Subject: Autonomous street sweeper, 50 a year

Hello,

We clean streets and yards for several towns, and our own workshop will build an autonomous street sweeper: a driverless battery carrier with a detachable sweeping head in front and a hopper on top. We need 50 a year.

It must sweep 2 m in one pass, gutters included, and take grit, leaves and drinks cans (66 mm across). It carries 180 kg of sweepings. A round lasts 4 hours, about a fifth of it driving and emptying, with no water refill for dust. Our chargers suit 51.2 V packs. One person must empty it behind the machine without shovelling.

Parked, it has to fit a bay 3.5 m long, 2.6 m wide and 2.0 m high. Our trailers are planned for 720 kg empty. It climbs 10 % ramps fully loaded and travels at 6 km/h or more.

In winter the carrier will drive other front implements. They take a 1 3/8 inch six-spline shaft to ISO 500 at 540 rpm and need at least 2.5 kW.

It works among pedestrians, in rain and dust, from 0 to 40 °C. Stopping for people must reach performance level d of ISO 13849-1, and bystanders must not be able to reach turning drives.

This is a middle-priced machine: it has to earn its keep, but we won't pay for show. We are a steel and sheet-metal fabrication shop. There is tooling money for a few simple moulds only, and our deburring tumbler takes small pieces; anything large is finished by hand.

Regards,
Fleet workshop

**Design reasoning**

**1. What the round demands**

- I take 825 kg empty as the piece-by-piece estimate, so 1,005 kg loaded.
- A 10 % ramp with 3 % rolling drag asks 1,005 × 9.81 × 0.13 = 1.28 kN, or 98 N·m at each of four 610 mm wheels.
- Four hours from a 51.2 V, 300 Ah pack (15.4 kWh) leaves 3.8 kW on average. That budget decides how the dirt is picked up.

**2. Brush first, then suck through a small opening**

A suction nozzle 2 m wide with a 20 mm gap needs 2 × 0.02 × 31 = 1.24 m³/s. At 2.4 kPa that is 3.0 kW of air power alone, so it loses. Instead:

- Two disc brushes move gutter dirt inward. A 320 mm roller, 1,053 long, throws it up a ramp into a trough.
- An auger brings it to one chute. There 0.55 m³/s gives 31 m/s in a 150 hose, for 1.3 kW of air power.
- The ways are 73 mm under the auger tube and the chute's mouth, and 68 beside the short flight's hub. That is wide enough for a 66 mm can.

**3. Skid steering, because the wheel drives need the width**

The tyres stand 30 mm from the drive plates. Steered by 30°, a tyre would reach 139 mm further inward. That takes 109 from each side of the frame, where two opposite wheel drives, 308 long each, leave only 44 between them. Fixed wheels win; the price is tyre scrub.

- Each wheel has a 1.5 kW motor and a 45:1 reducer, giving 190 N·m rated and 570 peak. With even load and grip of 0.7, a tyre slips at 0.7 × 1,005 × 9.81 / 4 × 0.305 = 526 N·m.
- At 65 rpm it travels at 7.5 km/h.
- With the head raised and the 180 kg load piled at the front of the hopper, a front wheel carries about 3.9 kN. Side scrub and overhang bend the 40 mm axle with about 1,030 N·m: 164 MPa, where thick normalised C45 yields at about 275. But it reverses with every turn of the wheel, at a shoulder drawn sharp. That needs a radius; its fatigue and the life of the two 32008 taper bearings are still to be worked out.

**4. The battery balances the head**

The pack stands behind the rear axle. With the head up and the hopper empty, the centre of mass lies an estimated 230 behind the front axle and 570 high, so the tail lifts at 230 / 570 = 0.40 g. Amidships, the 135 kg pack would bring that down to 0.18 g.

**5. A head that follows the road by itself**

If the head were fixed to the carrier, 1° of pitch would move the roller, 1,230 ahead of the front axle, by 21 mm. So it rides on two castors. It hangs on bronze blocks that slide 28 mm each way in slots, and a pitch link makes a rough parallelogram with the lift arms. Shortening this turnbuckle presses the roller down as it wears.

Two 6 kN actuators on a 143 mm lever give 1,716 N·m, or 5.0 kN at the head's pins 340 ahead. The castors carry about 1.3 kN.

**6. One shaft drives the roller and the winter implements**

The given spline settles this: a 3 kW motor with a 5.6:1 reducer gives 52 N·m at about 540 rpm.

- A cardan shaft falling at 29° leads to a 16:24 bevel pair. Two duplex 08B chains follow, 15:15 and 15:30, so the roller turns at 180 rpm.
- Roller torque is 52 × 3 = 156 N·m before losses, and the chain pulls 156 / 0.0608 = 2.6 kN. A 70 N·m slip clutch limits it.
- Discs and auger have their own 24 V gearmotors, 6 N·m each. A disc pressed down with 45 N needs about 45 × 0.5 × 0.245 = 5.5 N·m. The 0.5 is a guess and the margin thin: if a trial shows more drag, larger motors must follow.
- Each disc arm yields sideways at 25 N·m against a sprung plunger, and returns.

**7. A hopper that cleans its air and tips**

The tub holds 0.35 m³ up to its knee. Two pleated filters, 3 m² each, hang above the load, so both fans see clean air. A rubber-lined baffle meets what the hose throws in.

The hopper tips 50° about pins behind the tail. With the load piled at the baffle, about 273 kg × 9.81 × 1.28 m / 0.465 m = 7.4 kN, so I take a 10 kN self-locking actuator. The hose collar stays on the carrier, and the hopper comes down on its foam ring.

**8. Stopping for people**

Four corner lidars, a rear contact edge, three stop buttons and a radio stop act on a safety controller. It removes drive torque, opens both main contactors and drops the spring brakes.

**9. Processes for fifty machines**

- Frame and head: S235 tube, 60 × 40 in the frame, sawn, and laser-cut plate, welded. No fixed tooling.
- Hopper, panels and hood: folded 5052 aluminium, mostly 2 and 3 mm. Large cut edges are broken by hand with a brush.
- Side shells: vacuum-formed ABS, 3.5 mm with 3° draft. One screw fixes each; the others pass 16 mm sleeves in 21 mm holes, so the shell can grow.
- Funnel, chain cases and fan scroll: printed PA12, since their shapes would each need a mould.
- Hubs, shafts and gearbox: turned and milled. One hub carrier serves the wheels and the front shaft.
- Moulds go to the side shells, the hub caps and the HDPE water tanks.
- Bought: drives, actuators, bearings, gears, chains, cardan shaft, brushes, fans, filters, battery and electronics, all but one circuit board.

**10. Cables and water**

Two sockets in the nose unplug the head. The hopper's loom unplugs on the right shell and runs along the tipping axis, so tipping twists it and does not pull it. The tanks hold about 12 l. Four 0.1 l/min nozzles, pulsed one second in eight, use 0.05 × 240 = 12 l.

**Order of assembly**

1. Weld and coat the frame.
2. Fit wheel drives and hubs, shelves, front-shaft drive and battery.
3. Fit panels, shells, lidars, bumper and wheels.
4. Bolt on the hitch; pin lift arms and actuators.
5. Build the head and pin it on; connect cardan shaft and pitch link.
6. Build the hopper, lower and pin it; close the belly pan; fit stay and hose.

**Service**

- The battery slides out at the tail once belly pan, bumper and cover are off and its four bolts are out.
- With the hopper tipped, a deck lid opens on the control box and fuse block. The main fuse and contactors are reached through the actuator's well behind it. A steel prop must hold the hopper up meanwhile.
- The hatch gives access to the filters; a rubber plug clears the chute.

**Check against the brief**

- Bay: met as drawn, about 3.15 × 2.33 × 1.74 m. The discs may move forward by 0.35 m at most; the length must be checked again with them and the longer hopper lip.
- Empty mass 720 kg: missed, at an estimated 825. Can the trailers carry that, plus a larger pack?
- Sweeping 2 m: missed as full cover. Disc tips reach 2.33 m, but about 150 mm or more between each disc and the roller gets no bristles. Passes must overlap. The discs must move forward and inward to overlap the roller, sized to still span 2 m, and be tried in gutters.
- Grit and leaves: to be tested, above all wet ones in the 31 m/s air stream.
- Cans: to be tested. Every way is at least 2 mm wider than a can, but a whole can is longer than the short flight's 73 pitch and may ride up on it. The chute must move to the trough's right end, where no short flight is needed; the right water tank must make way for it.
- Payload 180 kg: met by the tipping force; dense loads only, since leaves fill the tub first.
- Four hours: to be tested. Unbroken sweeping at an estimated 4.5 kW lasts 3.4 hours; the stated round leaves no reserve. A larger pack must provide it; its size and place are still to be worked out, since the present one fills its tray.
- 51.2 V: met.
- Water: met by volume, since about 192 minutes of a round are sweeping and use 9.6 of the 12 l; dust control to be tested.
- Ramp and speed: met, 98 of 190 N·m and 7.5 km/h.
- Front shaft: met, 2.9 kW.
- Emptying: to be tested. The hopper tips by itself once the door is opened by hand, but the outlet is 490 wide behind a 650 floor, so some sweepings may stay in the corners. Sloping plates must lead them to the outlet, and over the four gussets that stand across the floor's edges. The tipped lip ends only about 13 mm behind the bumper's edge and must be lengthened to drop the load clear of it.
- Performance level d: the sensors and controller are rated for it; the whole chain is to be validated. The lidars scan about 0.9 m above the road, so they may miss small children and people lying down. More scanners must watch a low plane all round; height and place are to be worked out.
- Turning drives out of reach: missed. The cardan tube turns bare and needs a sleeve before public use. The collars of the roller's and auger's bearings turn bare too and need caps.
- Rain, dust and heat: to be tested, above all shells in full sun. Their 2.5 mm of play is used up about 34 K above the fitting temperature, which sun can exceed, so the holes must become slots.
- Price: not costed; the parts list must be priced before series.

I also accept that braking must be ramped, because the front brakes alone come close to lifting the tail. The front spring brakes must halve, from 10 to 5 N·m, which lengthens the stop; the lidars' fields must allow for it. There is no stop button on the front or left; each needs one, the front one where nobody has to lean over the brushes.

**Open points**

The model that follows lacks these changes.

- Holding up release: cardan sleeve, low scanners, stop buttons, front brakes, hopper prop, discs, axle shoulder with its fatigue and bearing life, bearing caps.
- Before series: chute, pack, hopper corners and lip, shell holes, price, trailer question.

design.py (build123d, millimetres) builds the pieces and their assembly, and ends with product, the parts list, where each made piece names the folder of its shop programs. Its other words: bodies: what moves as one, the first standing still; joins: how the copies of a body hold; joints: a tree, each at 0 in the pose drawn; stops: copies that meet at the end of a range; loops: pins that close a linkage; couples: gears, screws, belts and cables; followers: pushed along until they touch; rolls: how it runs on the floor; springs: their two ends; cables: drawn only; order: each copy with the way it comes from, and how far; show: about six seconds of the product at work; along: threaded on before the wire is fixed; slings: cloth or cord fast to two bodies; carries: the load of its use; yearly: how many are made in a year; spec: the ratings, loads, sizes and flows of such a product; drives: what moves each axis; tools: tool points with their payload. Part 1 of 7:

FILE: design.py
"""Autonomous Sweeper M-1: a skid-steered carrier with a PTO-driven brush head and a suction hopper.
The nose face is y = 0, the tail lies toward +y, the robot's own left toward +x."""
import functools
import math

from build123d import *


# ---------------------------------------------------------------- carrier
AXLES = (530, 1540)
TYRE_D, TYRE_W, RIM_D, TRACK, TYRE_LUGS = 610, 200, 305, 940, 22
WHEEL_Z = TYRE_D / 2
BODY_L, DECK_Z, SILL_Z, CHIN_Z, BODY_R = 1975, 1005, 250, 312, 48
SEAM_X, SIDE_X, SHOULDER_X, CREASE_Z, SHOULDER_R, EDGE_R = 385, 618, 568, 890, 56, 9
ARCH_R, ARCH_Z, LIP_W, LIP_H = 338, 366, 24, 12
SHELL_WALL, SHELL_DRAFT = 3.5, 3
PANEL_T, PANEL_X = 3, SEAM_X - 2
EDGE_BREAK, COVERED_HOLE = 0.3, 18  # on sheet that a hand meets, and the size below which a hole lies under a head
RAIL_X, RAIL_YS, RAIL_SPAN, RAIL_H, RAIL_D = 468, (385, 1365), 590, 50, 25
RAIL_HOLE = RAIL_SPAN / 2 - 6
LIDAR_YS, LIDAR_Z, LIDAR_OUT, LIDAR_D, LIDAR_SCREW, LIDAR_DROP = (148, 1738), 878, 120, 88, 33, 34
LAMP_X, LAMP_Z, LAMP_PITCH = 518, 500, 108
PAD_T, PAD_TOP = 4, 890

# Frame of 60 x 40 tube and what it carries
TUBE_H, TUBE_W, TUBE_WALL, SIDE_WALL = 60, 40, 3, 2.5  # rails and posts have the thinner wall
FRAME_X, PLATE_T = 330, 10
RAIL_MID = FRAME_X - TUBE_W / 2
FRAME_Y = (PANEL_T + PLATE_T, BODY_L - PANEL_T)
MID_Y = sum(AXLES) / 2
TOP_Z, WAIST_Z, KEEL_Z = DECK_Z - PANEL_T - TUBE_H / 2, 440, 195
KEEL_L, DRIVE_PLATE_W = 1280, 220
POST_YS = (FRAME_Y[0] + TUBE_H / 2, MID_Y, FRAME_Y[1] - TUBE_H / 2)
STAY_T, STAY_W, SILL_SCREW_X = 6, 40, 540
DECK_YS = (230, 1745)
DECK_SCREW_YS, NOSE_SCREW_Y, TAIL_SCREW_Y = (300, 990, 1680), 205, 1898
BELLY_SCREW_YS = (460, 850, 1220, 1610)
POST_Z = (TOP_Z + WAIST_Z) / 2
POST_SCREW_ZS = (POST_Z - 180, POST_Z + 180)
CROSS_TUBE_YS, REST_AT = (470, 1745), (304, 420)
COVER_T, COVER_TOP, COVER_SCREW_ZS = 2, 830, (POST_SCREW_ZS[0], POST_Z)
BUMPER_L, BUMPER_GAP, EDGE = 700, 20, (580, 30, 36)
SERVICE_X, SERVICE_Y, LID_LAP, LID_T, WELL_X, WELL_Y = 255, (720, 1430), 22, 1.5, 285, (1470, 1710)
# Each shell is fast at its sill screw. At all other screws it slides on sleeves, 2.5 each way: 30 K move its far end by 2.2.
SLEEVE_D, SLEEVE_L, SLEEVE_HOLE = 16, 4, 21
# The battery stands behind the rear axle and balances the head: a fifth of the weight stays on that axle with the head raised and the hopper empty.
BATTERY, BATTERY_AT, BATTERY_Z, TRAY_T = (560, 290, 520), (0, 1815), 266, 3
BATTERY_FEET = [(x, y) for x in (-255, 255) for y in (-115, 105)]
SHELF_T, SHELF_Z = 6, WAIST_Z + TUBE_H / 2
FRONT_SHELF, REAR_SHELF, SHELF_HOLE_X, SHELF_HOLE_YS = (465, 995), (1100, 1560), 265, (727, 1360)
INVERTER, CONVERTER, BOX = (150, 190, 70), (110, 170, 55), (340, 220, 130)
FRONT_INVERTERS, REAR_INVERTERS = [(-185, 580), (0, 580), (185, 580)], [(-185, 1210), (185, 1210)]
BOX_AT, CONVERTER_AT, HITCH_DRIVER_AT = (-60, 860), (0, 1210), (210, 860)
CONTACTOR_ATS, CHARGE_CONTACTOR_AT, FUSE_BLOCK_AT = [(-60, 1470), (60, 1470)], (-94, 1528), (0, 1360)
SMALL_UNITS = {"Main fuse": (-200, 1520), "Charge fuse": (-200, 1450), "Control fuse": (-160, 1360), "Board fuse": (160, 1360), "Bus bar": (200, 1520), "Precharge unit": (200, 1450), "Control converter": (94, 1532)}
BOARD, BOARD_HOLES = (160, 100, 1.6), [(x, y) for x in (-75, -28.5, 28.5, 75) for y in (-45, 45)]
SUPPLY_LUGS = [(-5.5, 42), (5.5, 42)]  # the screws of the board's two supply terminals
STOP_ATS, SIDE_STOP_AT, ISOLATOR_AT, CHARGE_AT = [(-205, 880), (205, 880)], (330, 800), (-110, 880), (110, 880)
DECK_SOCKET, SEAL_STRIP_W = (-500, 1830), 30

# Hub cartridge, one size for the wheels and the PTO
HUB_FLANGE_D, HUB_FLANGE_T, HUB_D, HUB_L, HUB_SPIGOT_D, HUB_PCD, REDUCER_PILOT = 190, 12, 98, 100, 122, 165, 110
HUB_SEATS, HUB_NOSE_PCD, DRIVE_SCREW_PCD = (27, 69), 84, 144
BEARING_32008 = dict(bore=40, od=68, t=19, b=19, cup=14.5, roller=6.6, n=22, lean=12.358, apex=-114.304, s=126.157)
BEARING_30205 = dict(bore=25, od=52, t=16.25, b=15, cup=13, roller=6.3, n=16, lean=11.921, apex=-82.886, s=93.196)
WHEEL_FACE, WHEEL_PCD, WHEEL_PILOT = 120, 114.3, 70  # rim face: five M12 on 114.3
CAP_D, CAP_WALL, RIM_POCKET_D, RIM_FACE, CAP_OUT = 200, 3, 176, 78, 50
PTO_Y, PTO_Z, PTO_END, PTO_TUBE_D = 75, 670, 197, 204
SPLINE_D, SPLINE_W, SPLINE_L, GROOVE_D, GROOVE_R, GROOVE_BACK = 34.9, 8.6, 76, 29.4, 6.8, 38  # ISO 500 type 1: 1 3/8 inch, six splines, with the locking groove
WHEEL_RATIO, PTO_RATIO = 45, 5.6

# ---------------------------------------------------------------- hitch
HITCH_X, CHEEK_T, BACK_T, HITCH_Z = 325, 8, 8, (410, 922)
BACK_Y = -PAD_T - BACK_T
TOP_EYE = (-165, 920)
HITCH_BOLTS = [(x, z) for x in (-255, 255) for z in (530, 620, 710)]
HARNESS_HOLES, PLUG_ROOM = [(-130, 520), (130, 520)], 58
BROW, BROW_T, TOP_LUG_X = [(BACK_Y, 918), (-100, 918), (-186, 820), (-186, 745)], 4, 50
LIFT_PIVOT, RAM_TOP, RAM_FOOT, RAM_X = (-45, 455), (-75, 826), (-215, 440), 225
RAM_LENGTH = math.dist(RAM_TOP, RAM_FOOT)
LIFT_ARM_T, FORK_GAP, PIVOT_SHIM = 10, 20, 5
LIFT_ARM_X = HITCH_X - CHEEK_T - LIFT_ARM_T - PIVOT_SHIM - 1.75
LIFT_TUBE, LIFT_TUBE_AT = (80, 60, 3), (-300, 450)
# Lift arms and pitch link make a parallelogram. The head rides on its castors: each tower slides on a block, so that it rises, sinks and rolls with the road
HEAD_PIN_D, HEAD_PIN, BLOCK, BLOCK_W, FLOAT, ROLL = 20, (-385, 415), 28, FORK_GAP - 1, 28, 3.4
LINK_X, LINK_REAR, LINK_FRONT, LINK_BALL_W = -210, (-45, 350), (-385, 275), 20
LINK_RANGE = (-15, 3)  # shortened by 1 it presses the roller 2 deeper: it sets the contact strip and takes up 30 of wear
LIFT_RANGE = (-10, 25)
GUARD_D, GUARD_L = 194, 197
JOINT_1, JOINT_2_Y, YOKE_THROAT, CARDAN_TUBES = (-168, PTO_Z), -536, 42, (264, 268)
NEEDLE_CUP, NEEDLE_CUP_X, CUP_PLAY = (16.1, 19, 9), 32.2, 0.2  # bore, outside and length, where it begins on its trunnion, and its end play

# ---------------------------------------------------------------- brush head
ROLLER, ROLLER_D, WAFER_W, WAFERS, CORE_D = (-700, 160), 320, 27, 39, 120
CORE_L, ROLLER_L, SHAFT_D = WAFERS * WAFER_W, 1250, 25
HOOD_X, HOOD_T, HOOD_R, HOOD_BACK, HOOD_HEM = 575, 2, 170, -527, 230
HOOD_TOP = ROLLER[1] + HOOD_R
BEAM, BEAM_W, BEAM_X = (-495, 270), 60, 825
END_X, FRONT_BAR, FRONT_BAR_D = 577, (-812, 330), 34
STRAP_X, STRAP_W, STRAP_T, STRAP_SCREW_YS, BRIDGE_W = 414, 40, 6, (-684, -598), 150
STRAP_TOP = HOOD_TOP + STRAP_T
SPRAY, SPRAY_D, SPRAY_X, NOZZLE_X, SPRAY_LUG_XS = (-880, 292), 12, 525, 394, (150, 470)
HOOD_SIDE_Z, TIE_Y = 200, -558
FUNNEL, FUNNEL_TOP, FUNNEL_WALL = (-338, -498), 495, 2.5
TANK, TANK_X, TANK_WALL, TANK_BOLT_X, NECK_Y, NECK_H, FILLER_D = (210, 170, 108), 555, 4, 68, 95, 14, 36
TANK_DROP, TANK_TAIL = 56, (80, 110, 70)  # the floor lies so far under the beam's top; width, length and height of the tapered back
REST_Y, REST_TOP = -407, 430
UNIT_PCD, UNIT_SPIGOT, UNIT_T = 90, 70, 10  # UCFC205

# The roller throws the sweepings up a ramp and through a 95 slot into a trough; an auger brings them to the chute, whose mouth draws 31 m/s along the floor
AUGER, AUGER_D, FLIGHT_T = (-425, 128), 160, 2
TROUGH_X, TROUGH_R, TROUGH_T, TROUGH_END_T, SKID_Z, RUNNER_X = 530, 86, 1.5, 8, 28, 175
RAMP_ANGLE, RAMP_L, SKIRT_T, SKIRT_BAR_T, SKIRT_SPAN, SKIRT_SCREW_AT, SKIRT_SLOT, SKIRT_SCREW_XS = 50, 66, 6, 5, (40, 157), 52, 28, (-500, -250, 0, 250, 500)
CHUTE_X, CHUTE_Y, CHUTE_TOP, MOUTH_Z, CLEAN_OUT_D = (-445, -318), (-408, -263), 260, 115, 80
CASTOR, CASTOR_H = (770, -445), 165

# Gearbox, chains and cross shaft
# At the PTO's rated 52 N m the bevels' flanks bear 880 MPa, and each duplex chain pulls 2550 N with 25 MPa in its pins.
GEAR_AT, CASE_W, CASE_UP, FOOT_T, CASE_BORE, CASE_PCD, CASE_FEET = (-718, 468), 116, 65, 10, 78, 92, 47
WHEEL_BORE, WHEEL_BORE_L, OPEN_CAP_PCD, CAP_SPIGOT = 90, 38, 104, 13  # the bevel wheel goes in from the right
CASE_DOWN = GEAR_AT[1] - STRAP_TOP - FOOT_T
BEVEL_M, BEVEL_FACE, PINION_N, BEVEL_N, BEVEL_BACK, PINION_BACK = 3.5, 17, 16, 24, 42, 51
CHAIN_PITCH, CHAIN_ROW, SMALL_N, LARGE_N, DROP_LINKS, END_LINKS = 12.7, 13.92, 15, 30, 34, 58
TOOTH_T, SPROCKET_L, SET_SCREW_Z, SPROCKET_KEY_Z = 7, 29, 21.5, 11.5
DROP_X, CHAIN_X, SEAT_T, SEAT_XS = -92.6, 546.6, 20, (-60, 514)
TENSIONER, TENSIONER_HOLES = (50, 34, 30), [(-14, -24), (14, -24)]
SEAT_D, SEAT_DEPTH, SEAT_HOLE = 51.985, 18, 45  # M7 for a self-aligning 2205
SEAT_HOLES = [(-52, -22), (52, -22), (-42, 34), (42, 34)]


def chain_span(n1, n2, links):
    """Distance between two sprockets that a chain of so many links joins."""
    r1, r2, span = *(CHAIN_PITCH / 2 / math.sin(math.pi / n) for n in (n1, n2)), links * CHAIN_PITCH / 3
    for _ in range(20):
        lean = math.asin((r1 - r2) / span)
        span = (links - n1 * (0.5 + lean / math.pi) - n2 * (0.5 - lean / math.pi)) * CHAIN_PITCH / 2 / math.cos(lean)
    return span


def bearing_of(a, b):
    """The angle from a to b, in degrees."""
    return math.degrees(math.atan2(b[1] - a[1], b[0] - a[0]))


def polar(r, angle, about=(0, 0)):
    return about[0] + r * math.cos(math.radians(angle)), about[1] + r * math.sin(math.radians(angle))


def ring_of(pcd, count, start=45):
    return [polar(pcd / 2, start + k * 360 / count) for k in range(count)]


LINK_L, LINK_SLOPE = math.dist(LINK_REAR, LINK_FRONT), bearing_of(LINK_FRONT, LINK_REAR)  # the towers' slots stand square to the link
DROP_SPAN, END_SPAN, _fall = chain_span(SMALL_N, SMALL_N, DROP_LINKS), chain_span(SMALL_N, LARGE_N, END_LINKS), math.dist(GEAR_AT, ROLLER)
CROSS = polar(DROP_SPAN, bearing_of(GEAR_AT, ROLLER) + math.degrees(math.acos((DROP_SPAN ** 2 + _fall ** 2 - END_SPAN ** 2) / (2 * DROP_SPAN * _fall))), GEAR_AT)

# ---------------------------------------------------------------- disc arms
SWING, SWING_OUT, SWING_RANGE, ARM_PITCH, ARM_RANGE = (880, -480), 7, (-20, 20), 7, (-8, 14)
KNUCKLE, KNUCKLE_TAIL, ARM_PIN, SWING_STOP_R, ARM_STOP_R = (46, 158, 56), 52, 65, 36, 30
ARM_L, ARM_W, ARM_TUBE, CLAMP_AT = 300, 50, (52, 244), 195
# A plunger in the beam's end presses on the knuckle's side with 850 N: the arm gives way to either side at 25 N m and comes back
SPRING_D, SPRING_WIRE, SPRING_COILS, SPRING_FREE, SPRING_L, SPRING_TIP, SPRING_SEAT_L = 42, 6, 12, 156, 120, -55, 24
PLUNGER_FACE, PLUNGER_TRAVEL = (-28, 30), 15
VALVE_AT = (-36, -8)
DISC_D, DISC_T, DISC_Z, TIP_D, TIP_Z, TUFTS = 335, 2, -52, 490, -205, 48
DISC_MOTOR_PCD, DISC_HUB_PCD, BRUSH_PCD, NOZZLE_OUT = 88, 68, 250, 105

# ---------------------------------------------------------------- hopper
HOPPER_X, HOPPER_Y, FLOOR_X, FLOOR_Z, KNEE_Z, RIM_Z, ROOF_Z, HOPPER_T = 545, (180, 1885), 325, 1013, 1255, 1435, 1620, 3
ROOF_Y, HATCH_Y, EAVE, EAVE_Z, LID_LIP_Z = (615, 1680), 699, 8, 1447, 1420
SEAL_T, FOAM_T = 5, 7  # squeezed, and free
RIM_W = 30
SLOPE = bearing_of((HOPPER_Y[0] - EAVE, EAVE_Z), (ROOF_Y[0], ROOF_Z))
INLET_Z, SPIGOT_D, SPIGOT_L, COLLAR_D, COLLAR_L, HOSE_D, HOSE_PITCH = 1257, 150, 50, 166, 62, 172, 20
HOSE_WAY = [(-332, -503, 590), (-305, -498, 704), (-262, -442, 806), (-200, -358, 909), (-145, -260, 1006), (-90, -188, 1100), (-45, -124, 1184), (-12, -38, 1243)]
LATCH_X, HINGE_X, HINGE_L, HINGE_R, HINGE_HOLES = 392, 385, 110, 5, [(-38, 20), (38, 20)]
LATCH_HOLES, KEEPER_H = (-42, -82), 10
BLOWER, BLOWER_R, BLOWER_W, NECK_R, NECK_L, BLOWER_WALL = (288, 1588), 118, 80, 80, 205, 3
BLOWER_PLATE_PCD, FAN_PCD, FAN_D, BLOWER_FEET = 206, 118, 150, [(x, y) for x in (-130, 130) for y in (22, 235)]
DRUM_Y, DRUM_D, DRUM_H, DRUM_T, DRUM_HOLE, DRUM_COLUMNS, DRUM_ROWS, DRUM_PANELS = 1330, 386, 110, 1.5, 12, 72, 9, 6
# Filters, ducts, fan, baffle, spout, door, tipping gear, gas springs and antennas
DUCT_W, DUCT_T, DUCT_Z, BAFFLE_Y = 250, 2, (1352, 1422), 640
CHANNEL_W, CHANNEL_Z, CHANNEL_END, ROOF_HOLE, RING_PCD = 300, 1487, 1450, 220, 250
MAIN_FAN_D, MAIN_FAN_PCD, POST_PCD, DRUM_CAP_T, DRUM_SEAM, DRUM_NOTCH = 315, 120, 352, 4, 120, 18
TIP_PIVOT, TIP_TOP, TIP_FOOT, TIP_RANGE, TIP_EAR_X = (2005, 935), (1540, 925), (1575, 205), 50, FRAME_X - TUBE_W - PLATE_T
RIB, RIB_YS = (560, 65, 12), (TIP_TOP[0] - 60, TIP_TOP[0] + 60)
GASKET_T, GASKET_FREE, HOSE_STAY_Y, STAY_SCREW_YS = 10, 14, 134, (100, 168)
FILTER, FILTER_AT, FILTER_RIM, FILTER_FLANGE_T = (320, 380, 120), (315, 450), 20, 4
SPOUT_X, SPOUT_TOP, SPOUT_END, SPOUT_RIM, DOOR_RIB, DOOR_FITTING_ZS = 265, 1290, 2045, 20, 38, (1105, 1225)
SPOUT_GUSSET_L, SPOUT_GUSSET_H, SPOUT_GUSSET_TOE, SPOUT_GUSSET_SNIPE = 150, 105, 8, 6
ANTENNA_AT, ANTENNA_Z = (350, 1785), 1572
STRUT_FOOT, STRUT_TOP, STUD_L = (675, 1490), (435, 1503), 36
HATCH_RANGE, DOOR_RANGE, PAYLOAD = 70, 110, 180

PITCH = {3: 0.5, 4: 0.7, 5: 0.8, 6: 1, 8: 1.25, 10: 1.5, 12: 1.75, 16: 2}
CLEAR = {3: 3.4, 4: 4.5, 5: 5.5, 6: 6.6, 8: 9, 10: 11, 12: 13.5}
SHIM_T = 3  # a pack between two weldments
RIVET_HOLE, CLINCH_HOLE, NUT_HOLE, NUT_HEAD = 5.2, 8.7, 9, 11  # for a 5 rivet, an M6 clinch nut, and a countersunk M6 rivet nut
BEARING_FIT, HOUSING_FIT = 0.008, 0.028  # interference in radius: a shaft is m5 in its bearings, an aluminium housing R7
BASE, TOP = (Align.CENTER, Align.CENTER, Align.MIN), (Align.CENTER, Align.CENTER, Align.MAX)
UP, DOWN, LEFT, RIGHT, AHEAD, BACK = (0, 0, 1), (0, 0, -1), (1, 0, 0), (-1, 0, 0), (0, -1, 0), (0, 1, 0)
SIDES = (1, -1)


# ================================================================ features
def at(point, z=UP, x=None):
    """A place with its z axis along z."""
    return Plane(point, x_dir=x or ((0, 1, 0) if abs(Vector(z).normalized().X) > 0.9 else (1, 0, 0)), z_dir=z).location


def outline(*corners, mode=Mode.ADD):
    """Sketches a polygon; a corner (x, y, r) is rounded."""
    points, edges, ends = [Vector(*c[:2]) for c in corners], [], []
    for k, corner in enumerate(corners):
        here, r = points[k], corner[2] if len(corner) > 2 else 0
        a, b = (points[k - 1] - here).normalized(), (points[(k + 1) % len(points)] - here).normalized()
        half = math.acos(max(-1, min(1, a.dot(b)))) / 2
        ends.append((here + a * (r / math.tan(half)), here + b * (r / math.tan(half))))
        if r:
            edges.append(Edge.make_three_point_arc(ends[-1][0], here + (a + b).normalized() * (r / math.sin(half) - r), ends[-1][1]))
    edges += [Edge.make_line(p[1], q[0]) for p, q in zip(ends, ends[1:] + ends[:1]) if (p[1] - q[0]).length > 1e-6]
    add(Face(Wire(edges)), mode=mode)


def inset(line, t):
    """The open line moved t to its left."""
    ways = [(Vector(*q[:2]) - Vector(*p[:2])).normalized() for p, q in zip(line, line[1:])]
    normals = [Vector(-w.Y, w.X) for w in ways[:1] + ways + ways[-1:]]
    return [tuple(Vector(*p[:2]) + (a + b) * (t / (1 + a.dot(b))))[:2] for p, a, b in zip(line, normals, normals[1:])]


def folded(line, t, r):
    """Sketches the section of a sheet that lies t to the left of the line, with inner bend radius r (or a corner's own)."""
    inner, near, far = inset(line, t), [line[0]], []
    for a, b, c, across in zip(line, line[1:], line[2:], inner[1:]):
        radius = b[2] if len(b) > 2 else r
        left = (b[0] - a[0]) * (c[1] - b[1]) > (b[1] - a[1]) * (c[0] - b[0])
        near.append((*b[:2], radius + t * left))
        far.append((*across, radius + t * (not left)))
    outline(*near, line[-1], inner[-1], *far[::-1], inner[0])


def deburred(sheet, t):
    """Sheet or tube too large for the tumbler has both edges of each cut broken with a brush; the holes for screws, rivets and clinch nuts are covered, and stay square."""
    with BuildPart() as piece:
        add(sheet)
        sides = {}
        for face in piece.faces():
            for edge in face.edges():
                sides.setdefault(edge, []).append(face.normal_at(edge @ 0.5))
        cut = [edge for edge, (one, *other) in sides.items() if other and one.get_angle(other[0]) > 60 and abs(edge.length - t) > 0.01]
        chamfer([edge for edge in cut if not (edge.is_closed and 2 * edge.radius < COVERED_HOLE)], EDGE_BREAK)
    return piece.part


def holes(d, points):
    """Sketches round holes."""
    with Locations(*points):
        Circle(d / 2, mode=Mode.SUBTRACT)


def window(x0, x1, y0, y1, r=0, mode=Mode.SUBTRACT):
    outline((x0, y0, r), (x1, y0, r), (x1, y1, r), (x0, y1, r), mode=mode)


def arc_slot(r, start, sweep, width):
    """Sketches a slot along an arc about the origin."""
    SlotArc(Edge.make_three_point_arc(polar(r, start), polar(r, start + sweep / 2), polar(r, start + sweep)), width, mode=Mode.SUBTRACT)


def bore(d, depth, places):
    """Holes that run from each place along its -z."""
    with Locations(*places):
        Cylinder(d / 2, depth, align=TOP, mode=Mode.SUBTRACT)


def tapped(m, depth, places):
    """Blind threads, each with its core hole three pitches deeper."""
    bore(m, depth, places)
    bore(round(m - PITCH[m] + 0.01, 1), depth + 3 * PITCH[m], places)


def nut_seats(places):
    """Countersunk holes for rivet nuts in a tube's wall."""
    with Locations(*places):
        CounterSinkHole(NUT_HOLE / 2, NUT_HEAD / 2, TUBE_WALL, 90)


def rod(d, z0, z1, mode=Mode.ADD):
    with Locations((0, 0, (z0 + z1) / 2)):
        Cylinder(d / 2, abs(z1 - z0), mode=mode)


def block(x0, x1, y0, y1, z0, z1, mode=Mode.ADD):
    with Locations(((x0 + x1) / 2, (y0 + y1) / 2, (z0 + z1) / 2)):
        Box(abs(x1 - x0), abs(y1 - y0), abs(z1 - z0), mode=mode)


def half_section(profile):
    """The sketch of a round piece from its corners (radius, z), to revolve about z."""
    with BuildSketch(Plane.XZ) as section:
        outline(*profile)
    return section.sketch


def box_section(w, h, wall=TUBE_WALL):
    with BuildSketch() as section:
        RectangleRounded(w, h, wall + 2)
        RectangleRounded(w - 2 * wall, h - 2 * wall, 2, mode=Mode.SUBTRACT)
    return section.sketch


def key_seat(d, width, length, z, side=1):
    """The cutter's path for a DIN 6885 keyway on the +x side of a shaft, or on the other."""
    with BuildSketch(Plane((side * (d / 2 - KEY_DEPTH[width]), 0, z), x_dir=UP, z_dir=(side, 0, 0))) as seat:
        SlotOverall(length, width)
    return seat.sketch


KEY_DEPTH, KEY_HEIGHT = {6: 3.5, 8: 4, 10: 5}, {6: 6, 8: 7, 10: 8}


def key_groove(d, width, z0, z1, sides=(1,)):
    """The keyway in a hub, on its +x side or on both."""
    for side in sides:
        block(0, side * (d / 2 - KEY_DEPTH[width] + KEY_HEIGHT[width] + 0.3), -width / 2, width / 2, z0, z1, Mode.SUBTRACT)


def corners_of(size, edge):
    return [(x * (size[0] / 2 - edge), y * (size[1] / 2 - edge)) for x, y in ((1, 1), (-1, -1), (1, -1), (-1, 1))]


# ================================================================ standard parts
HEADS = {3: (5.5, 2.5), 4: (7, 3), 5: (8.5, 4), 6: (10, 5), 8: (13, 6), 10: (16, 8), 12: (18, 10)}
BUTTONS = {5: (9.5, 2.75, 3), 6: (10.5, 3.3, 4), 8: (14, 4.4, 5)}
NUTS = {5: (8, 4.7, 6.2), 6: (10, 5.2, 7), 8: (13, 6.8, 9.2), 10: (16, 8.4, 11.9), 12: (18, 10.8, 14.4), 16: (24, 14.8, 19.6)}
SHOULDERS = {8: (6, 13, 5.5, 11), 12: (10, 18, 9, 16), 16: (12, 24, 11, 18), 20: (16, 30, 14, 22)}  # thread, head across, head high, thread length


def hex_socket(flats, z, depth):
    with BuildSketch(Plane.XY.offset(z - depth)) as socket:
        RegularPolygon(flats / 2, 6, major_radius=False)
    return extrude(socket.sketch, depth, mode=Mode.SUBTRACT)


def make_cap_screw(m, length):
    head, key = HEADS[m]
    with BuildPart() as screw:
        revolve(half_section([(0, -length), (m / 2 - 0.4, -length), (m / 2, 0.4 - length), (m / 2, 0), (head / 2, 0), (head / 2, 0.9 * m), (head / 2 - m / 10, m), (0, m)]), Axis.Z)
        hex_socket(key, m, 0.55 * m)
    return screw.part


def make_button_screw(m, length):
    head, high, key = BUTTONS[m]
    with BuildPart() as screw:
        revolve(half_section([(0, -length), (m / 2 - 0.5, -length), (m / 2, 0.5 - length), (m / 2, 0), (head / 2, 0), (head / 2, 0.25 * high), (0.4 * head, 0.65 * high), (0.62 * key, high), (0, high)]), Axis.Z)
        hex_socket(key, high, 0.6 * high)
    return screw.part


def make_hex_bolt(m, length):
    with BuildPart() as bolt:
        with BuildSketch():
            RegularPolygon(NUTS[m][0] / 2, 6, major_radius=False)
        extrude(amount=0.625 * m)
        rod(m, -length, 0)
    return bolt.part


def make_set_screw(m, length):
    with BuildPart() as screw:
        revolve(half_section([(0, -length), (m / 2 - 0.6, -length), (m / 2, 0.6 - length), (m / 2, 0), (0, 0)]), Axis.Z)
        hex_socket(m / 2, 0, m / 2)
    return screw.part


def make_lock_nut(m):
    flats, high, whole = NUTS[m]
    with BuildPart() as nut:
        with BuildSketch():
            RegularPolygon(flats / 2, 6, major_radius=False)
        extrude(amount=high)
        rod(0.9 * flats, high, whole)
        rod(m, 0, whole, Mode.SUBTRACT)
    return nut.part


def make_shoulder_screw(d, grip):
    m, head, high, thread = SHOULDERS[d]
    r = d / 2 - 0.02
    with BuildPart() as screw:
        revolve(half_section([(0, -grip - thread), (m / 2, -grip - thread), (m / 2, -grip), (r - 0.3, -grip), (r, 0.3 - grip), (r, 0), (head / 2, 0), (head / 2, high - 1), (head / 2 - 1, high), (0, high)]), Axis.Z)
        hex_socket(d / 2, high, 0.6 * high)
    return screw.part


def make_rivet(grip):
    with BuildPart() as rivet:
        revolve(half_section([(0, -grip - 3), (1.2, -grip - 2.9), (3, -grip - 2.1), (4.4, -grip), (2.5, -grip), (2.5, 0), (4.4, 0), (3, 2.1), (1.2, 2.9), (0, 3)]), Axis.Z)
    return rivet.part


def make_ring(bore_d, outside, high):
    """Washers, spacers, inserts and the rings of ball bearings."""
    with BuildPart() as ring:
        rod(outside, 0, high)
        rod(bore_d, 0, high, Mode.SUBTRACT)
    return ring.part


def make_insert():
    with BuildPart() as insert:
        rod(6, -8, 0)
        rod(5, -8, 0, Mode.SUBTRACT)
    return insert.part


def make_rivet_nut():
    """As long as when it is set, without the collar that folds out behind the wall"""
    r, head = NUT_HOLE / 2, NUT_HEAD / 2
    with BuildPart() as nut:
        revolve(half_section([(3.6, 0), (head, 0), (r, r - head), (r, -10.8), (r - 0.4, -11.2), (3, -11.2), (3, -4.7), (3.6, -4.7)]), Axis.Z)
    return nut.part


def make_clinch_nut():
    with BuildPart() as nut:
        revolve(half_section([(3, -0.9), (4.35, -0.9), (4.35, 0), (5.5, 0), (5.5, 4), (3, 4)]), Axis.Z)
    return nut.part


def make_bush(d, outside, length, flange, thick):
    with BuildPart() as bush:
        rod(outside, thick - length, 0)
        rod(flange, 0, thick)
        rod(d + 0.04, thick - length, thick, Mode.SUBTRACT)
    return bush.part


def make_key(width, length):
    with BuildPart() as key:
        with BuildSketch(Plane((0, 0, 0), x_dir=UP, z_dir=LEFT)):
            SlotOverall(length, width)
        extrude(amount=KEY_HEIGHT[width])
    return key.part


def make_shaft_seal(d, outside, high):
    with BuildPart() as seal:
        revolve(half_section([(outside / 2, 0), (outside / 2, high), (d / 2 + 1, high), (d / 2, 2), (d / 2 + 2.5, 1), (d / 2 + 2.5, high - 2), (outside / 2 - 1.5, high - 2), (outside / 2 - 1.5, 0)]), Axis.Z)
    return seal.part


def make_cup(size):
    """The outer ring of a taper roller bearing, its back on z = 0."""
    slope = math.tan(math.radians(13.856))
    with BuildPart() as cup:
        revolve(half_section([(0.04 - size["apex"] * slope, 0), (size["od"] / 2, 0, 1), (size["od"] / 2, size["cup"]), (0.04 + (size["cup"] - size["apex"]) * slope, size["cup"])]), Axis.Z)
    return cup.part


def make_cone(size):
    """The inner ring of a taper roller bearing with its rollers, its back on z = t."""
    half, t, b, roller = math.radians(13.856 - size["lean"]), size["t"], size["b"], size["roller"]
    slope, low, high = math.tan(math.radians(size["lean"]) - half), t - 0.87 * b, t - 0.19 * b
    r0, r1 = ((z - size["apex"]) * slope + 0.3 for z in (low, high))
    with BuildPart() as cone:
        revolve(half_section([(size["bore"] / 2, t - b), (r0, t - b), (r0, low), (r1, high), (r1 + 0.3 * roller, high), (r1 + 0.3 * roller, t), (size["bore"] / 2, t, 1)]), Axis.Z)
        with Locations(*[Rot(0, 0, 360 * k / size["n"]) * Pos(0, 0, size["apex"]) * Rot(0, size["lean"], 0) * Pos(0, 0, size["s"]) for k in range(size["n"])]):
            Cone((size["s"] - 0.3 * b) * math.tan(half), (size["s"] + 0.3 * b) * math.tan(half), 0.6 * b)
    return cone.part


def make_sprocket(teeth, bore_d=SHAFT_D, key=8, back=0, sides=(1,)):
    """08B-2, with keyways and set screw; its hub may stand out at the back too. The first row lies on z = 0, and a tooth gap points along +x."""
    roller, half, hub = 8.51, TOOTH_T / 2, bore_d + 20
    p = CHAIN_PITCH / 2 / math.sin(math.pi / teeth)
    top, seat, flank, t = p + 2.5, 0.505 * roller + 0.05, 0.12 * roller * (teeth + 2), math.radians(62 - 45 / teeth)
    end, centre = (p - seat * math.cos(t), seat * math.sin(t)), (p - (seat + flank) * math.cos(t), (seat + flank) * math.sin(t))
    far = math.hypot(*centre)
    turn = math.atan2(centre[1], centre[0]) - math.acos((far ** 2 + (top + 0.3) ** 2 - flank ** 2) / (2 * far * (top + 0.3)))
    tip = polar(top + 0.3, math.degrees(turn))
    rows = [(r, row + z) for row in (0, CHAIN_ROW) for r, z in ((hub / 2, -half), (top - 6, -half), (top, 1.6 - half), (top, half - 1.6), (top - 6, half), (hub / 2, half))]
    with BuildPart() as sprocket:
        revolve(half_section([(bore_d / 2, -half), *rows[1:], (hub / 2, SPROCKET_L - half), (bore_d / 2, SPROCKET_L - half)]), Axis.Z)
        with BuildSketch(mode=Mode.PRIVATE) as gap:
            with BuildLine():
                ThreePointArc(end, (p - seat, 0), (end[0], -end[1]))
                Polyline((end[0], -end[1]), (tip[0], -tip[1]), (top + 2, -tip[1]), (top + 2, tip[1]), tip, end)
            make_face()
        with BuildSketch(Plane.XY.offset(-half)):
            with PolarLocations(0, teeth):
                add(gap.sketch)
        extrude(amount=CHAIN_ROW + TOOTH_T, mode=Mode.SUBTRACT)
        rod(hub, -half - back, 0)
        rod(bore_d, -TOOTH_T - back, SPROCKET_L, Mode.SUBTRACT)
        key_groove(bore_d, key, -TOOTH_T - back, SPROCKET_L, sides)
        bore(6, hub / 2, [at((hub / 2 + 1, 0, SET_SCREW_Z), LEFT)])
    return sprocket.part


def chain_pins(n1, n2, links, gap):
    """Where the pins lie, with the second sprocket on +x and a gap of the first at the angle gap; and the angle of a gap of the second."""
    span, (r1, r2) = chain_span(n1, n2, links), (CHAIN_PITCH / 2 / math.sin(math.pi / n) for n in (n1, n2))
    lean = math.degrees(math.asin((r1 - r2) / span))
    run, wrap, shift, pins = span * math.cos(math.radians(lean)) / CHAIN_PITCH, n2 * (0.5 - lean / 180), (90 - lean - gap) * n1 / 360 % 1, []
    for s in (k + shift for k in range(links)):
        if s < run:
            pins.append(polar(s * CHAIN_PITCH, -lean, polar(r1, 90 - lean)))
        elif s < run + wrap:
            pins.append(polar(r2, 90 - lean - (s - run) * 360 / n2, (span, 0)))
        elif s < 2 * run + wrap:
            pins.append(polar((s - run - wrap) * CHAIN_PITCH, 180 + lean, polar(r2, lean - 90, (span, 0))))
        else:
            pins.append(polar(r1, lean - 90 - (s - 2 * run - wrap) * 360 / n1))
    return pins, 90 - lean + (run - shift) * 360 / n2


def make_chain(pins):
    """08B-2 roller chain, closed round its two sprockets; the plates between its rows are drawn as one"""
    middles = [Location(((p[0] + q[0]) / 2, (p[1] + q[1]) / 2, 0), (0, 0, bearing_of(p, q))) for p, q in zip(pins, pins[1:] + pins[:1])]
    inner, outer = middles[::2], middles[1::2]
    with BuildPart() as chain:
        for z, thick, places in ((-7.4, 1.6, outer), (-5.5, 1.6, inner), (3.9, 1.6, inner), (5.8, CHAIN_ROW - 11.6, outer), (CHAIN_ROW - 5.5, 1.6, inner), (CHAIN_ROW + 3.9, 1.6, inner), (CHAIN_ROW + 5.8, 1.6, outer)):
            with BuildSketch(Plane.XY.offset(z)):
                with Locations(*places):
                    SlotCenterToCenter(CHAIN_PITCH, 11)
            extrude(amount=thick)
        with Locations(*[(*p, CHAIN_ROW / 2) for p in pins]):
            Cylinder(8.4 / 2, CHAIN_ROW + 16)
    return chain.part


def make_tensioner():
    """Its sprung shoe touches the chain at the origin, from -y; case and shoe are drawn as one"""
    w, deep, thick = TENSIONER
    with BuildPart() as tensioner:
        with BuildSketch():
            window(-w / 2, w / 2, -deep, -14, 4, Mode.ADD)
            window(-10, 10, -14, -8, mode=Mode.ADD)
            outline((-w / 2 + 2, -10), (w / 2 - 2, -10), (w / 2 - 2, -5), (8, 0, 30), (-8, 0, 30), (-w / 2 + 2, -5))
        extrude(amount=thick / 2, both=True)
        bore(5, thick, [(*p, thick / 2) for p in TENSIONER_HOLES])
    return tensioner.part


def make_bevel(teeth, mate, bore_d, key, back, sides=(1,)):
    """A straight bevel gear with its apex at the origin and its hub toward +z; a tooth points along +x."""
    cone, reach, face = math.atan2(teeth, mate), BEVEL_M / 2 * math.hypot(teeth, mate), BEVEL_FACE
    small, virtual = 1 - face / reach, reach * math.tan(cone)

    def point(height, across, k):
        return Vector(reach * math.sin(cone) + height * math.cos(cone), across, reach * math.cos(cone) - height * math.sin(cone)) * k

    def flank(height):
        base, r = virtual * math.cos(math.radians(20)), virtual + height
        pressure = math.acos(min(base / r, 1))
        half = (math.pi * BEVEL_M / 4 - 0.12) / virtual + 0.0149 - (math.tan(pressure) - pressure)
        return r * math.cos(half) - virtual, r * math.sin(half)

    side = [flank(BEVEL_M * h) for h in (-1.5, -0.6, 0, 0.5, 0.95)]
    tooth = Solid.make_loft([Wire.make_polygon([point(h, w, k) for h, w in side] + [point(h, -w, k) for h, w in side[::-1]]) for k in (1, small)], True)
    heel, toe, under = point(-1.25 * BEVEL_M, 0, 1.01), point(-1.25 * BEVEL_M, 0, small - 0.01), point(-2 * BEVEL_M, 0, 1.01)
    with BuildPart() as gear:
        revolve(half_section([(bore_d / 2, toe.Z), (toe.X, toe.Z), (heel.X, heel.Z), (under.X, under.Z), (19, under.Z + 1), (19, back), (bore_d / 2, back)]), Axis.Z)
        with PolarLocations(0, teeth):
            add(tooth)
        key_groove(bore_d, key, 0, back, sides)
    return gear.part


def make_flange_unit():
    """The round cast housing of a UCFC205 with the bearing's outer ring."""
    with BuildPart() as housing:
        revolve(half_section([(26, -6), (UNIT_SPIGOT / 2, -6), (UNIT_SPIGOT / 2, 0), (57.5, 0), (57.5, UNIT_T, 2), (35, UNIT_T, 2), (33, 21, 3), (17.05, 21), (17.05, 4), (26, 4)]), Axis.Z)
        bore(12, UNIT_T, [(*p, UNIT_T) for p in ring_of(UNIT_PCD, 4)])
    return housing.part


def make_flange_unit_ring():
    with BuildPart() as ring:
        rod(34, 2, 36)
        rod(SHAFT_D, 2, 36, Mode.SUBTRACT)
        bore(6, 10, [at((18, 0, 29), LEFT)])
    return ring.part


def make_grommet(hole, wall):
    """The wall's outer face is z = 0."""
    r = hole / 2
    with BuildPart() as grommet:
        revolve(half_section([(r - 2.5, 2), (r + 2.5, 2, 0.8), (r + 2.5, 0), (r, 0), (r, -wall), (r + 1.5, -wall), (r + 1.5, -wall - 0.8), (r - 0.5, -wall - 2.5), (r - 2.5, -wall - 2.5)]), Axis.Z)
    return grommet.part


def make_panel_nut(d, flats):
    with BuildPart() as nut:
        with BuildSketch():
            RegularPolygon(flats / 2, 6, major_radius=False)
            Circle(d / 2, mode=Mode.SUBTRACT)
        extrude(amount=5)
    return nut.part


# ================================================================ frame
RAIL_L = FRAME_Y[1] - FRAME_Y[0]
RAIL_Y = sum(FRAME_Y) / 2
SHELF_SCREW_YS = [y + e for (y0, y1) in (FRONT_SHELF, REAR_SHELF) for y, e in ((y0, 25), (y1, -25))]
TOP_SCREW_YS = (NOSE_SCREW_Y, *DECK_SCREW_YS, TAIL_SCREW_Y)
POST_L, STUB_L = TOP_Z - WAIST_Z - TUBE_H, WAIST_Z - KEEL_Z - TUBE_H


def make_top_rail():
    """Tubes lie along z, 40 wide in x and 60 high in y; the rails' +z points to the nose."""
    with BuildPart() as rail:
        extrude(box_section(TUBE_W, TUBE_H, SIDE_WALL), RAIL_L / 2, both=True)
        for end in SIDES:  # cut back under the panels' radius
            split(bisect_by=Plane((0, -TUBE_H / 2, end * RAIL_L / 2), z_dir=(0, -1, -end)))
        nut_seats([at((0, TUBE_H / 2, RAIL_Y - y), BACK) for y in TOP_SCREW_YS + STAY_SCREW_YS])
    return rail.part


def make_waist_rail():
    with BuildPart() as rail:
        extrude(box_section(TUBE_W, TUBE_H, SIDE_WALL), RAIL_L / 2, both=True)
        nut_seats([at((0, TUBE_H / 2, RAIL_Y - y), BACK) for y in SHELF_SCREW_YS])
    return rail.part


def make_keel_rail():
    with BuildPart() as rail:
        extrude(box_section(TUBE_W, TUBE_H, SIDE_WALL), KEEL_L / 2, both=True)
        nut_seats([at((0, -TUBE_H / 2, MID_Y - y), AHEAD) for y in BELLY_SCREW_YS])
    return rail.part


def post(seats):
    """Turned over, it fits on the other side."""
    with BuildPart() as tube:
        extrude(box_section(TUBE_W, TUBE_H, SIDE_WALL), POST_L / 2, both=True)
        nut_seats([at((x * TUBE_W / 2, y * TUBE_H / 2, z - POST_Z), (x, y, 0)) for (x, y, _), z in seats])
    return tube.part


def make_post():
    return post([(LEFT, z) for z in POST_SCREW_ZS])


def make_rear_post():
    return post([(face, z) for face in (LEFT, BACK) for z in POST_SCREW_ZS] + [(BACK, POST_Z)])


def make_tube(w, h, length, wall=TUBE_WALL):
    with BuildPart() as tube:
        extrude(box_section(w, h, wall), length / 2, both=True)
    return tube.part


def make_stub_post():
    return make_tube(TUBE_W, TUBE_H, STUB_L, SIDE_WALL)


def make_cross_tube():
    return make_tube(TUBE_W, TUBE_H, 2 * (FRAME_X - TUBE_W))


DRIVE_SCREWS = ring_of(DRIVE_SCREW_PCD, 2, 30)  # hold the drive on its plate until the hub is bolted to it


def hub_seat():
    """Sketches the holes for a drive and its hub cartridge."""
    holes(HUB_SPIGOT_D + 0.4, [(0, 0)])
    holes(CLEAR[10], ring_of(HUB_PCD, 4))
    holes(CLEAR[6], DRIVE_SCREWS + [(-x, y) for x, y in DRIVE_SCREWS])


def make_drive_plate():
    with BuildPart() as plate:
        with BuildSketch():
            window(-DRIVE_PLATE_W / 2, DRIVE_PLATE_W / 2, KEEL_Z - WHEEL_Z, WAIST_Z - WHEEL_Z, 10, Mode.ADD)
            hub_seat()
        extrude(amount=PLATE_T)
    return plate.part


def make_bulkhead():
    with BuildPart() as plate:
        with BuildSketch():
            window(-FRAME_X + 8, FRAME_X - 8, WAIST_Z - 10, PTO_Z + PTO_TUBE_D / 2 + 20, 10, Mode.ADD)
            holes(PTO_TUBE_D - 2 * TUBE_WALL - 2, [(0, PTO_Z)])
            window(-85, 85, 480, 545, 20)
            for side in SIDES:
                window(side * 122, side * 230, 565, 765, 25)
            holes(10, HITCH_BOLTS)
            holes(40.5, HARNESS_HOLES)
        extrude(amount=PLATE_T)
    return plate.part


def make_pto_tube():
    return make_ring(PTO_TUBE_D - 2 * TUBE_WALL, PTO_TUBE_D, PTO_Y - FRAME_Y[0])


def make_pto_plate():
    with BuildPart() as plate:
        with BuildSketch():
            Circle(PTO_TUBE_D / 2 + 3)
            hub_seat()
        extrude(amount=PLATE_T)
    return plate.part


def make_battery_tray():
    """Hangs between the waist rails; the battery slides in from the tail."""
    x, low = FRAME_X - TUBE_W, BATTERY_Z - TRAY_T
    with BuildPart() as tray:
        with BuildSketch(Plane.XZ):
            folded([(-x, WAIST_Z), (-x, low), (x, low), (x, WAIST_Z)], TRAY_T, 4)
        extrude(amount=BATTERY[1] / 2, both=True)
        with BuildSketch(Plane.XY.offset(low)):
            RectangleRounded(400, BATTERY[1] - 100, 30)
        extrude(amount=TRAY_T, mode=Mode.SUBTRACT)
        bore(CLEAR[10], TRAY_T, [(*p, BATTERY_Z) for p in BATTERY_FEET])
    return tray.part


def make_rail_plug():
    """Closes a waist rail's rear end and takes the bumper's screw."""
    with BuildPart() as plug:
        with BuildSketch():
            RectangleRounded(TUBE_W - 2 * SIDE_WALL - 0.2, TUBE_H - 2 * SIDE_WALL - 0.2, 3)
            holes(12, [(0, 0)])
        extrude(amount=15)
    return plug.part


def make_bumper():
    with BuildPart() as bumper:
        extrude(box_section(TUBE_H, TUBE_W), BUMPER_L / 2, both=True)
        for d, x in ((CLEAR[12], TUBE_WALL - TUBE_H / 2), (22, TUBE_H / 2)):
            bore(d, TUBE_WALL, [at((x, 0, side * RAIL_MID), LEFT) for side in SIDES])
    return bumper.part


def make_contact_edge():
    length, deep, high = EDGE
    with BuildPart() as edge:
        with BuildSketch():
            outline((0, -high / 2), (deep, -high / 2, 15), (deep, high / 2, 15), (0, high / 2))
        extrude(amount=length / 2, both=True)
    return edge.part


def make_tip_ear():
    """Reaches from a rear post through the tail panel to the hopper's pivot."""
    (y, z), front = TIP_PIVOT, FRAME_Y[1] - TUBE_H + 5
    with BuildPart() as ear:
        with BuildSketch():
            outline((front, z - 80, 6), (FRAME_Y[1] - 5, z - 80, 6), (FRAME_Y[1] - 5, z - 25, 4), (y + 25, z - 25, 22), (y + 25, z + 20, 22), (front, z + 20, 6))
            holes(20, [TIP_PIVOT])
        extrude(amount=PLATE_T)
    return ear.part


def make_keel_lug():
    """A pair on the rear keel tube holds the tip ram's foot."""
    (y, z), face = TIP_FOOT, MID_Y + KEEL_L / 2 - TUBE_W
    with BuildPart() as lug:
        with BuildSketch():
            outline((y - 22, z - 24, 18), (face, KEEL_Z - TUBE_H / 2 + 3), (face, KEEL_Z + TUBE_H / 2), (face + TUBE_W - 6, KEEL_Z + TUBE_H / 2), (face + TUBE_W - 6, KEEL_Z + TUBE_H / 2 + 12, 5), (y - 22, z + 24, 18))
            holes(16, [TIP_FOOT])
        extrude(amount=PLATE_T)
    return lug.part


DRAFT = math.tan(math.radians(SHELL_DRAFT))
RAIL_STAY_L, SILL_STAY_L = ((x - FRAME_X) / math.cos(math.radians(SHELL_DRAFT)) for x in (RAIL_X, SILL_SCREW_X))


def stay(length, hole):
    with BuildPart() as bar:
        with BuildSketch():
            outline((-length, -STAY_W / 2), (18, -STAY_W / 2, 10), (18, STAY_W / 2, 10), (-length, STAY_W / 2))
            holes(hole, [(0, 0)])
        extrude(amount=PLATE_T)
    return bar.part


def make_rail_stay():
    return stay(RAIL_STAY_L - 1, 8)


def make_sill_stay():
    return stay(SILL_STAY_L - 0.5, 8)


LIDAR_STAY_X = SIDE_X - SHELL_WALL - FRAME_X


def make_lidar_stay():
    """The origin is on the shell's inner face, behind the bracket's cable hole."""
    rise = TOP_Z - LIDAR_Z + LIDAR_DROP
    with BuildPart() as arm:
        with BuildSketch():
            folded([(0, -48), (0, 72), (-LIDAR_STAY_X, 72)], STAY_T, STAY_T)
        extrude(amount=rise + 30, both=True)
        with BuildSketch(Plane.XZ):
            outline((1, -20), (1, 20), (-50, 20, 20), (-LIDAR_STAY_X + 30, rise + 10, 20), (-LIDAR_STAY_X, rise + 10), (-LIDAR_STAY_X, rise - 24), (-LIDAR_STAY_X + 15, rise - 24), (-50, -20, 20))
        extrude(amount=100, both=True, mode=Mode.INTERSECT)
        bore(6, STAY_T, [at((0, side * LIDAR_SCREW, 0), LEFT) for side in SIDES])
        bore(14, STAY_T, [at((0, 0, 0), LEFT)])
    return arm.part

# ================================================================ body
def shell_form(wall, start):
    """The side shell as a solid from x = start outward, shrunk by wall: with the wall it is the forming tool."""
    edge = wall / math.cos(math.radians(SHELL_DRAFT)) - (SEAM_X - start) * DRAFT
    lean = math.atan2(SIDE_X - SHOULDER_X, DECK_Z - CREASE_Z)
    arch = ARCH_R - (SIDE_X + LIP_H - SEAM_X) * DRAFT + edge
    chin = (CHIN_Z - SILL_Z) / (AXLES[0] - ARCH_R)
    with BuildPart() as form:
        with BuildSketch(Plane.YZ.offset(start)):
            window(edge, BODY_L - edge, 100, DECK_Z - edge, mode=Mode.ADD)
        extrude(amount=SIDE_X - wall - start, taper=SHELL_DRAFT)
        split(bisect_by=Plane((SIDE_X - wall / math.cos(lean), 0, CREASE_Z), z_dir=(-math.cos(lean), 0, -math.sin(lean))))
        fillet([e for e in form.edges() if e.length > BODY_L / 2 and e.center().X > SHOULDER_X - 20 and e.center().Z > CREASE_Z - 20], SHOULDER_R - wall)
        fillet([e for e in form.edges() if e.center().X > start + 1 and e.center().Z > 101 and abs(e.center().Y - BODY_L / 2) > BODY_L / 2 - 30], BODY_R - wall)
        with BuildSketch(Plane.YZ.offset(SIDE_X - wall)):  # flared lips round the arches
            with Locations(*[(y, ARCH_Z - 200) for y in AXLES]):
                SlotCenterToCenter(400, 2 * (ARCH_R + LIP_W + 4 - wall * math.tan(math.radians(22.5))), rotation=90)
        extrude(amount=LIP_H, taper=45)
        split(bisect_by=Plane.XY.offset(150))
        lips = [e for e in form.edges() if e.center().Z > 151 and any(math.dist((e.center().Y, max(e.center().Z, ARCH_Z)), (y, ARCH_Z)) < ARCH_R + LIP_W + 6 for y in AXLES)]
        fillet([e for e in lips if abs(e.center().X - (SIDE_X + LIP_H - wall)) < 0.01], 12 - wall)
        fillet([e for e in form.edges() if e.center().Z > 151 and abs(e.center().X - (SIDE_X - wall)) < 0.01 and any(e.is_same(lip) for lip in lips)], 8 + wall)
        with BuildSketch(Plane.YZ.offset(start)):  # underside and wheel wells
            front, rear, low = *AXLES, SILL_Z + edge
            slant = CHIN_Z + edge * math.hypot(1, chin)
            toe = 24 - edge
            outline((-60, 0), (BODY_L + 60, 0), (BODY_L + 60, low), (rear + arch, low, toe), (rear + arch, ARCH_Z + arch, arch), (rear - arch, ARCH_Z + arch, arch), (rear - arch, low, toe),
                    (front + arch, low, toe), (front + arch, ARCH_Z + arch, arch), (front - arch, ARCH_Z + arch, arch), (front - arch, slant - chin * (front - arch), toe), (-60, slant + 60 * chin))
        extrude(amount=SIDE_X + LIP_H + 2 - start, taper=-SHELL_DRAFT, mode=Mode.SUBTRACT)
        fillet([e for e in form.edges(Select.NEW) if e.center().X > start + 1], EDGE_R - wall)
    return form.part


def deck_place(side, y):
    """On the shell's top, square to it."""
    return at((side * RAIL_X, y, DECK_Z - (RAIL_X - SEAM_X) * DRAFT), (side * DRAFT, 0, 1), (side, 0, -DRAFT))


def sill_place(side):
    return at((side * SILL_SCREW_X, MID_Y, SILL_Z + (SILL_SCREW_X - SEAM_X) * DRAFT), (side * DRAFT, 0, -1), (side, 0, DRAFT))


def lamp_place(side):
    return at((side * LAMP_X, (LAMP_X - SEAM_X) * DRAFT, LAMP_Z), (side * DRAFT, -1, 0), (1, side * DRAFT, 0))


@functools.cache
def make_left_shell():
    with BuildPart() as shell:
        add(shell_form(0, SEAM_X))
        add(shell_form(SHELL_WALL, SEAM_X - 10), mode=Mode.SUBTRACT)
        bore(CLEAR[8], 5, [sill_place(1)])
        bore(SLEEVE_HOLE, 5, [deck_place(1, y + end * RAIL_HOLE) for y in RAIL_YS for end in SIDES])
        bore(SLEEVE_HOLE, 5, [at((SIDE_X, y + side * LIDAR_SCREW, LIDAR_Z - LIDAR_DROP), LEFT) for y in LIDAR_YS for side in SIDES])
        bore(SLEEVE_HOLE, 5, [at((SIDE_X, y, LIDAR_Z - LIDAR_DROP), LEFT) for y in LIDAR_YS])
        bore(20.5, 5, [lamp_place(1) * Pos(0, end * LAMP_PITCH / 2) for end in SIDES])
    return shell.part


def socket_place():
    return deck_place(-1, DECK_SOCKET[1]) * Pos(-DECK_SOCKET[0] - RAIL_X, 0)


def make_right_shell():
    """With the hopper's socket and a stop button"""
    with BuildPart() as shell:
        add(mirror(make_left_shell(), Plane.YZ, mode=Mode.PRIVATE))
        bore(40.5, 5, [socket_place()])
        bore(22.5, 5, [at((-SIDE_X, *SIDE_STOP_AT), RIGHT)])
    return shell.part


def hitch_holes(hub):
    """Sketches what passes through the nose: the PTO, the bolts and the harness."""
    holes(hub, [(0, PTO_Z)])
    holes(12, HITCH_BOLTS)
    holes(PLUG_ROOM, HARNESS_HOLES)


def make_nose_panel():
    with BuildPart() as panel:
        with BuildSketch(Plane.YZ):
            folded([(DECK_YS[0] - 1, DECK_Z), (0, DECK_Z), (0, CHIN_Z)], PANEL_T, BODY_R - PANEL_T)
        extrude(amount=PANEL_X, both=True)
        bore(HUB_FLANGE_D + 6, PANEL_T, [at((0, 0, PTO_Z), AHEAD)])
        bore(12, PANEL_T, [at((x, 0, z), AHEAD) for x, z in HITCH_BOLTS])
        bore(PLUG_ROOM, PANEL_T, [at((x, 0, z), AHEAD) for x, z in HARNESS_HOLES])
        bore(7.5, PANEL_T, [(side * RAIL_MID, NOSE_SCREW_Y, DECK_Z) for side in SIDES] + [(-RAIL_MID, y, DECK_Z) for y in STAY_SCREW_YS])
    return panel.part


SERVICE_SCREWS = [(side * (SERVICE_X + LID_LAP / 2), y) for side in SIDES for y in (SERVICE_Y[0] + 60, SERVICE_Y[1] - 60)]


def make_deck_panel():
    with BuildPart() as panel:
        with BuildSketch():
            window(-PANEL_X, PANEL_X, DECK_YS[0] + 1, DECK_YS[1] - 1, 2, Mode.ADD)
            holes(7.5, [(side * RAIL_MID, y) for side in SIDES for y in DECK_SCREW_YS])
            window(-SERVICE_X, SERVICE_X, *SERVICE_Y, 20)
            window(-WELL_X, WELL_X, *WELL_Y, 4)
            holes(CLINCH_HOLE, SERVICE_SCREWS)
        extrude(amount=PANEL_T)
    return panel.part


def make_service_lid():
    with BuildPart() as lid:
        with BuildSketch():
            window(-SERVICE_X - LID_LAP, SERVICE_X + LID_LAP, SERVICE_Y[0] - LID_LAP, SERVICE_Y[1] + LID_LAP, 12, Mode.ADD)
            holes(7.5, SERVICE_SCREWS)
        extrude(amount=LID_T)
    return lid.part


def make_well_seal():
    """The hopper's floor closes the well on it"""
    with BuildPart() as seal:
        with BuildSketch():
            window(-WELL_X - 16, WELL_X + 16, WELL_Y[0] - 16, WELL_Y[1] + 16, 8, Mode.ADD)
            window(-WELL_X - 2, WELL_X + 2, WELL_Y[0] - 2, WELL_Y[1] + 2, 3)
        extrude(amount=11)
    return seal.part


def make_deck_strip():
    """Keeps the rain out of a joint between two panels."""
    with BuildPart() as strip:
        with BuildSketch():
            RectangleRounded(2 * PANEL_X, SEAL_STRIP_W, 3)
        extrude(amount=1.5)
    return strip.part


def make_tail_panel():
    """With the stop buttons, the isolator and the charging socket"""
    with BuildPart() as panel:
        with BuildSketch(Plane.YZ):
            folded([(BODY_L, COVER_TOP + 2), (BODY_L, DECK_Z), (DECK_YS[1] + 1, DECK_Z)], PANEL_T, BODY_R - PANEL_T)
        extrude(amount=PANEL_X, both=True)
        bore(7.5, PANEL_T, [place for side in SIDES for place in ((side * RAIL_MID, TAIL_SCREW_Y, DECK_Z), at((side * RAIL_MID, BODY_L, POST_SCREW_ZS[1]), BACK))])
        bore(22.5, PANEL_T, [at((x, BODY_L, z), BACK) for x, z in STOP_ATS])
        bore(40.5, PANEL_T, [at((x, BODY_L, z), BACK) for x, z in (ISOLATOR_AT, CHARGE_AT)])
        for side in SIDES:
            block(side * (TIP_EAR_X - 3), side * (TIP_EAR_X + PLATE_T + 3), BODY_L - PANEL_T, BODY_L, TIP_PIVOT[1] - 28, TIP_PIVOT[1] + 21.5, Mode.SUBTRACT)
    return panel.part


EDGE_CABLE = (-362, 520)


def make_battery_cover():
    """Comes off with the bumper, and the battery slides out"""
    with BuildPart() as cover:
        with BuildSketch():
            window(-PANEL_X, PANEL_X, SILL_Z, COVER_TOP, 2, Mode.ADD)
            holes(7.5, [(side * RAIL_MID, z) for side in SIDES for z in COVER_SCREW_ZS])
            holes(34, [(side * RAIL_MID, WAIST_Z) for side in SIDES])
            holes(20, [EDGE_CABLE])
        extrude(amount=COVER_T)
    return cover.part


def make_belly_pan():
    low = KEEL_Z - TUBE_H / 2 - COVER_T
    with BuildPart() as pan:
        with BuildSketch(Plane.YZ):
            folded([(8, CHIN_Z + 6), (MID_Y - KEEL_L / 2 - 6, low), (MID_Y + KEEL_L / 2 + 6, low), (BODY_L - 8, SILL_Z + 6)], COVER_T, 4)
        extrude(amount=FRAME_X, both=True)
        bore(7.5, COVER_T, [(side * RAIL_MID, y, low + COVER_T) for side in SIDES for y in BELLY_SCREW_YS])
    return pan.part


SPLASH_T, SPLASH_HOLES, LOOM_HOLE = 2, [(LIDAR_YS[0], 800), (LIDAR_YS[1], 820), (120, 560)], (DECK_SOCKET[1], 880)
RECEIVER_AT = (640, 850)  # behind the plastic shell, which lets the radio through
CLIP_AT, CLIP_CABLE, CLIP_T, CLIP_W, CLIP_SCREW = (1500, 880), 9, 2, 14, 15  # holds the tip ram's cable where its loop begins; the screw stands so far above the cable
VENT_AT, VENT_FAN, VENT_SCREWS = (1230, 820), (120, 38), [(x, y) for x in (-52.5, 52.5) for y in (-52.5, 52.5)]


def make_splash_panel():
    """Closes the frame's side behind the wheels; the cooling air passes its slots in the lee of the shell"""
    with BuildPart() as panel:
        with BuildSketch():
            window(*FRAME_Y, WAIST_Z + 10, TOP_Z - TUBE_H / 2 - 2, 5, Mode.ADD)
            holes(7.5, [(y, z) for y in POST_YS for z in POST_SCREW_ZS])
            holes(20, SPLASH_HOLES)
            holes(35, [LOOM_HOLE])
            holes(22.5, [RECEIVER_AT])
            holes(CLEAR[5], feet_at([VENT_AT], VENT_SCREWS) + feet_at([CLIP_AT], [(0, CLIP_SCREW)]))
            with Locations(VENT_AT):
                with GridLocations(1, 12, 1, 8):
                    SlotOverall(92, 8, mode=Mode.SUBTRACT)
        extrude(amount=SPLASH_T)
    return panel.part
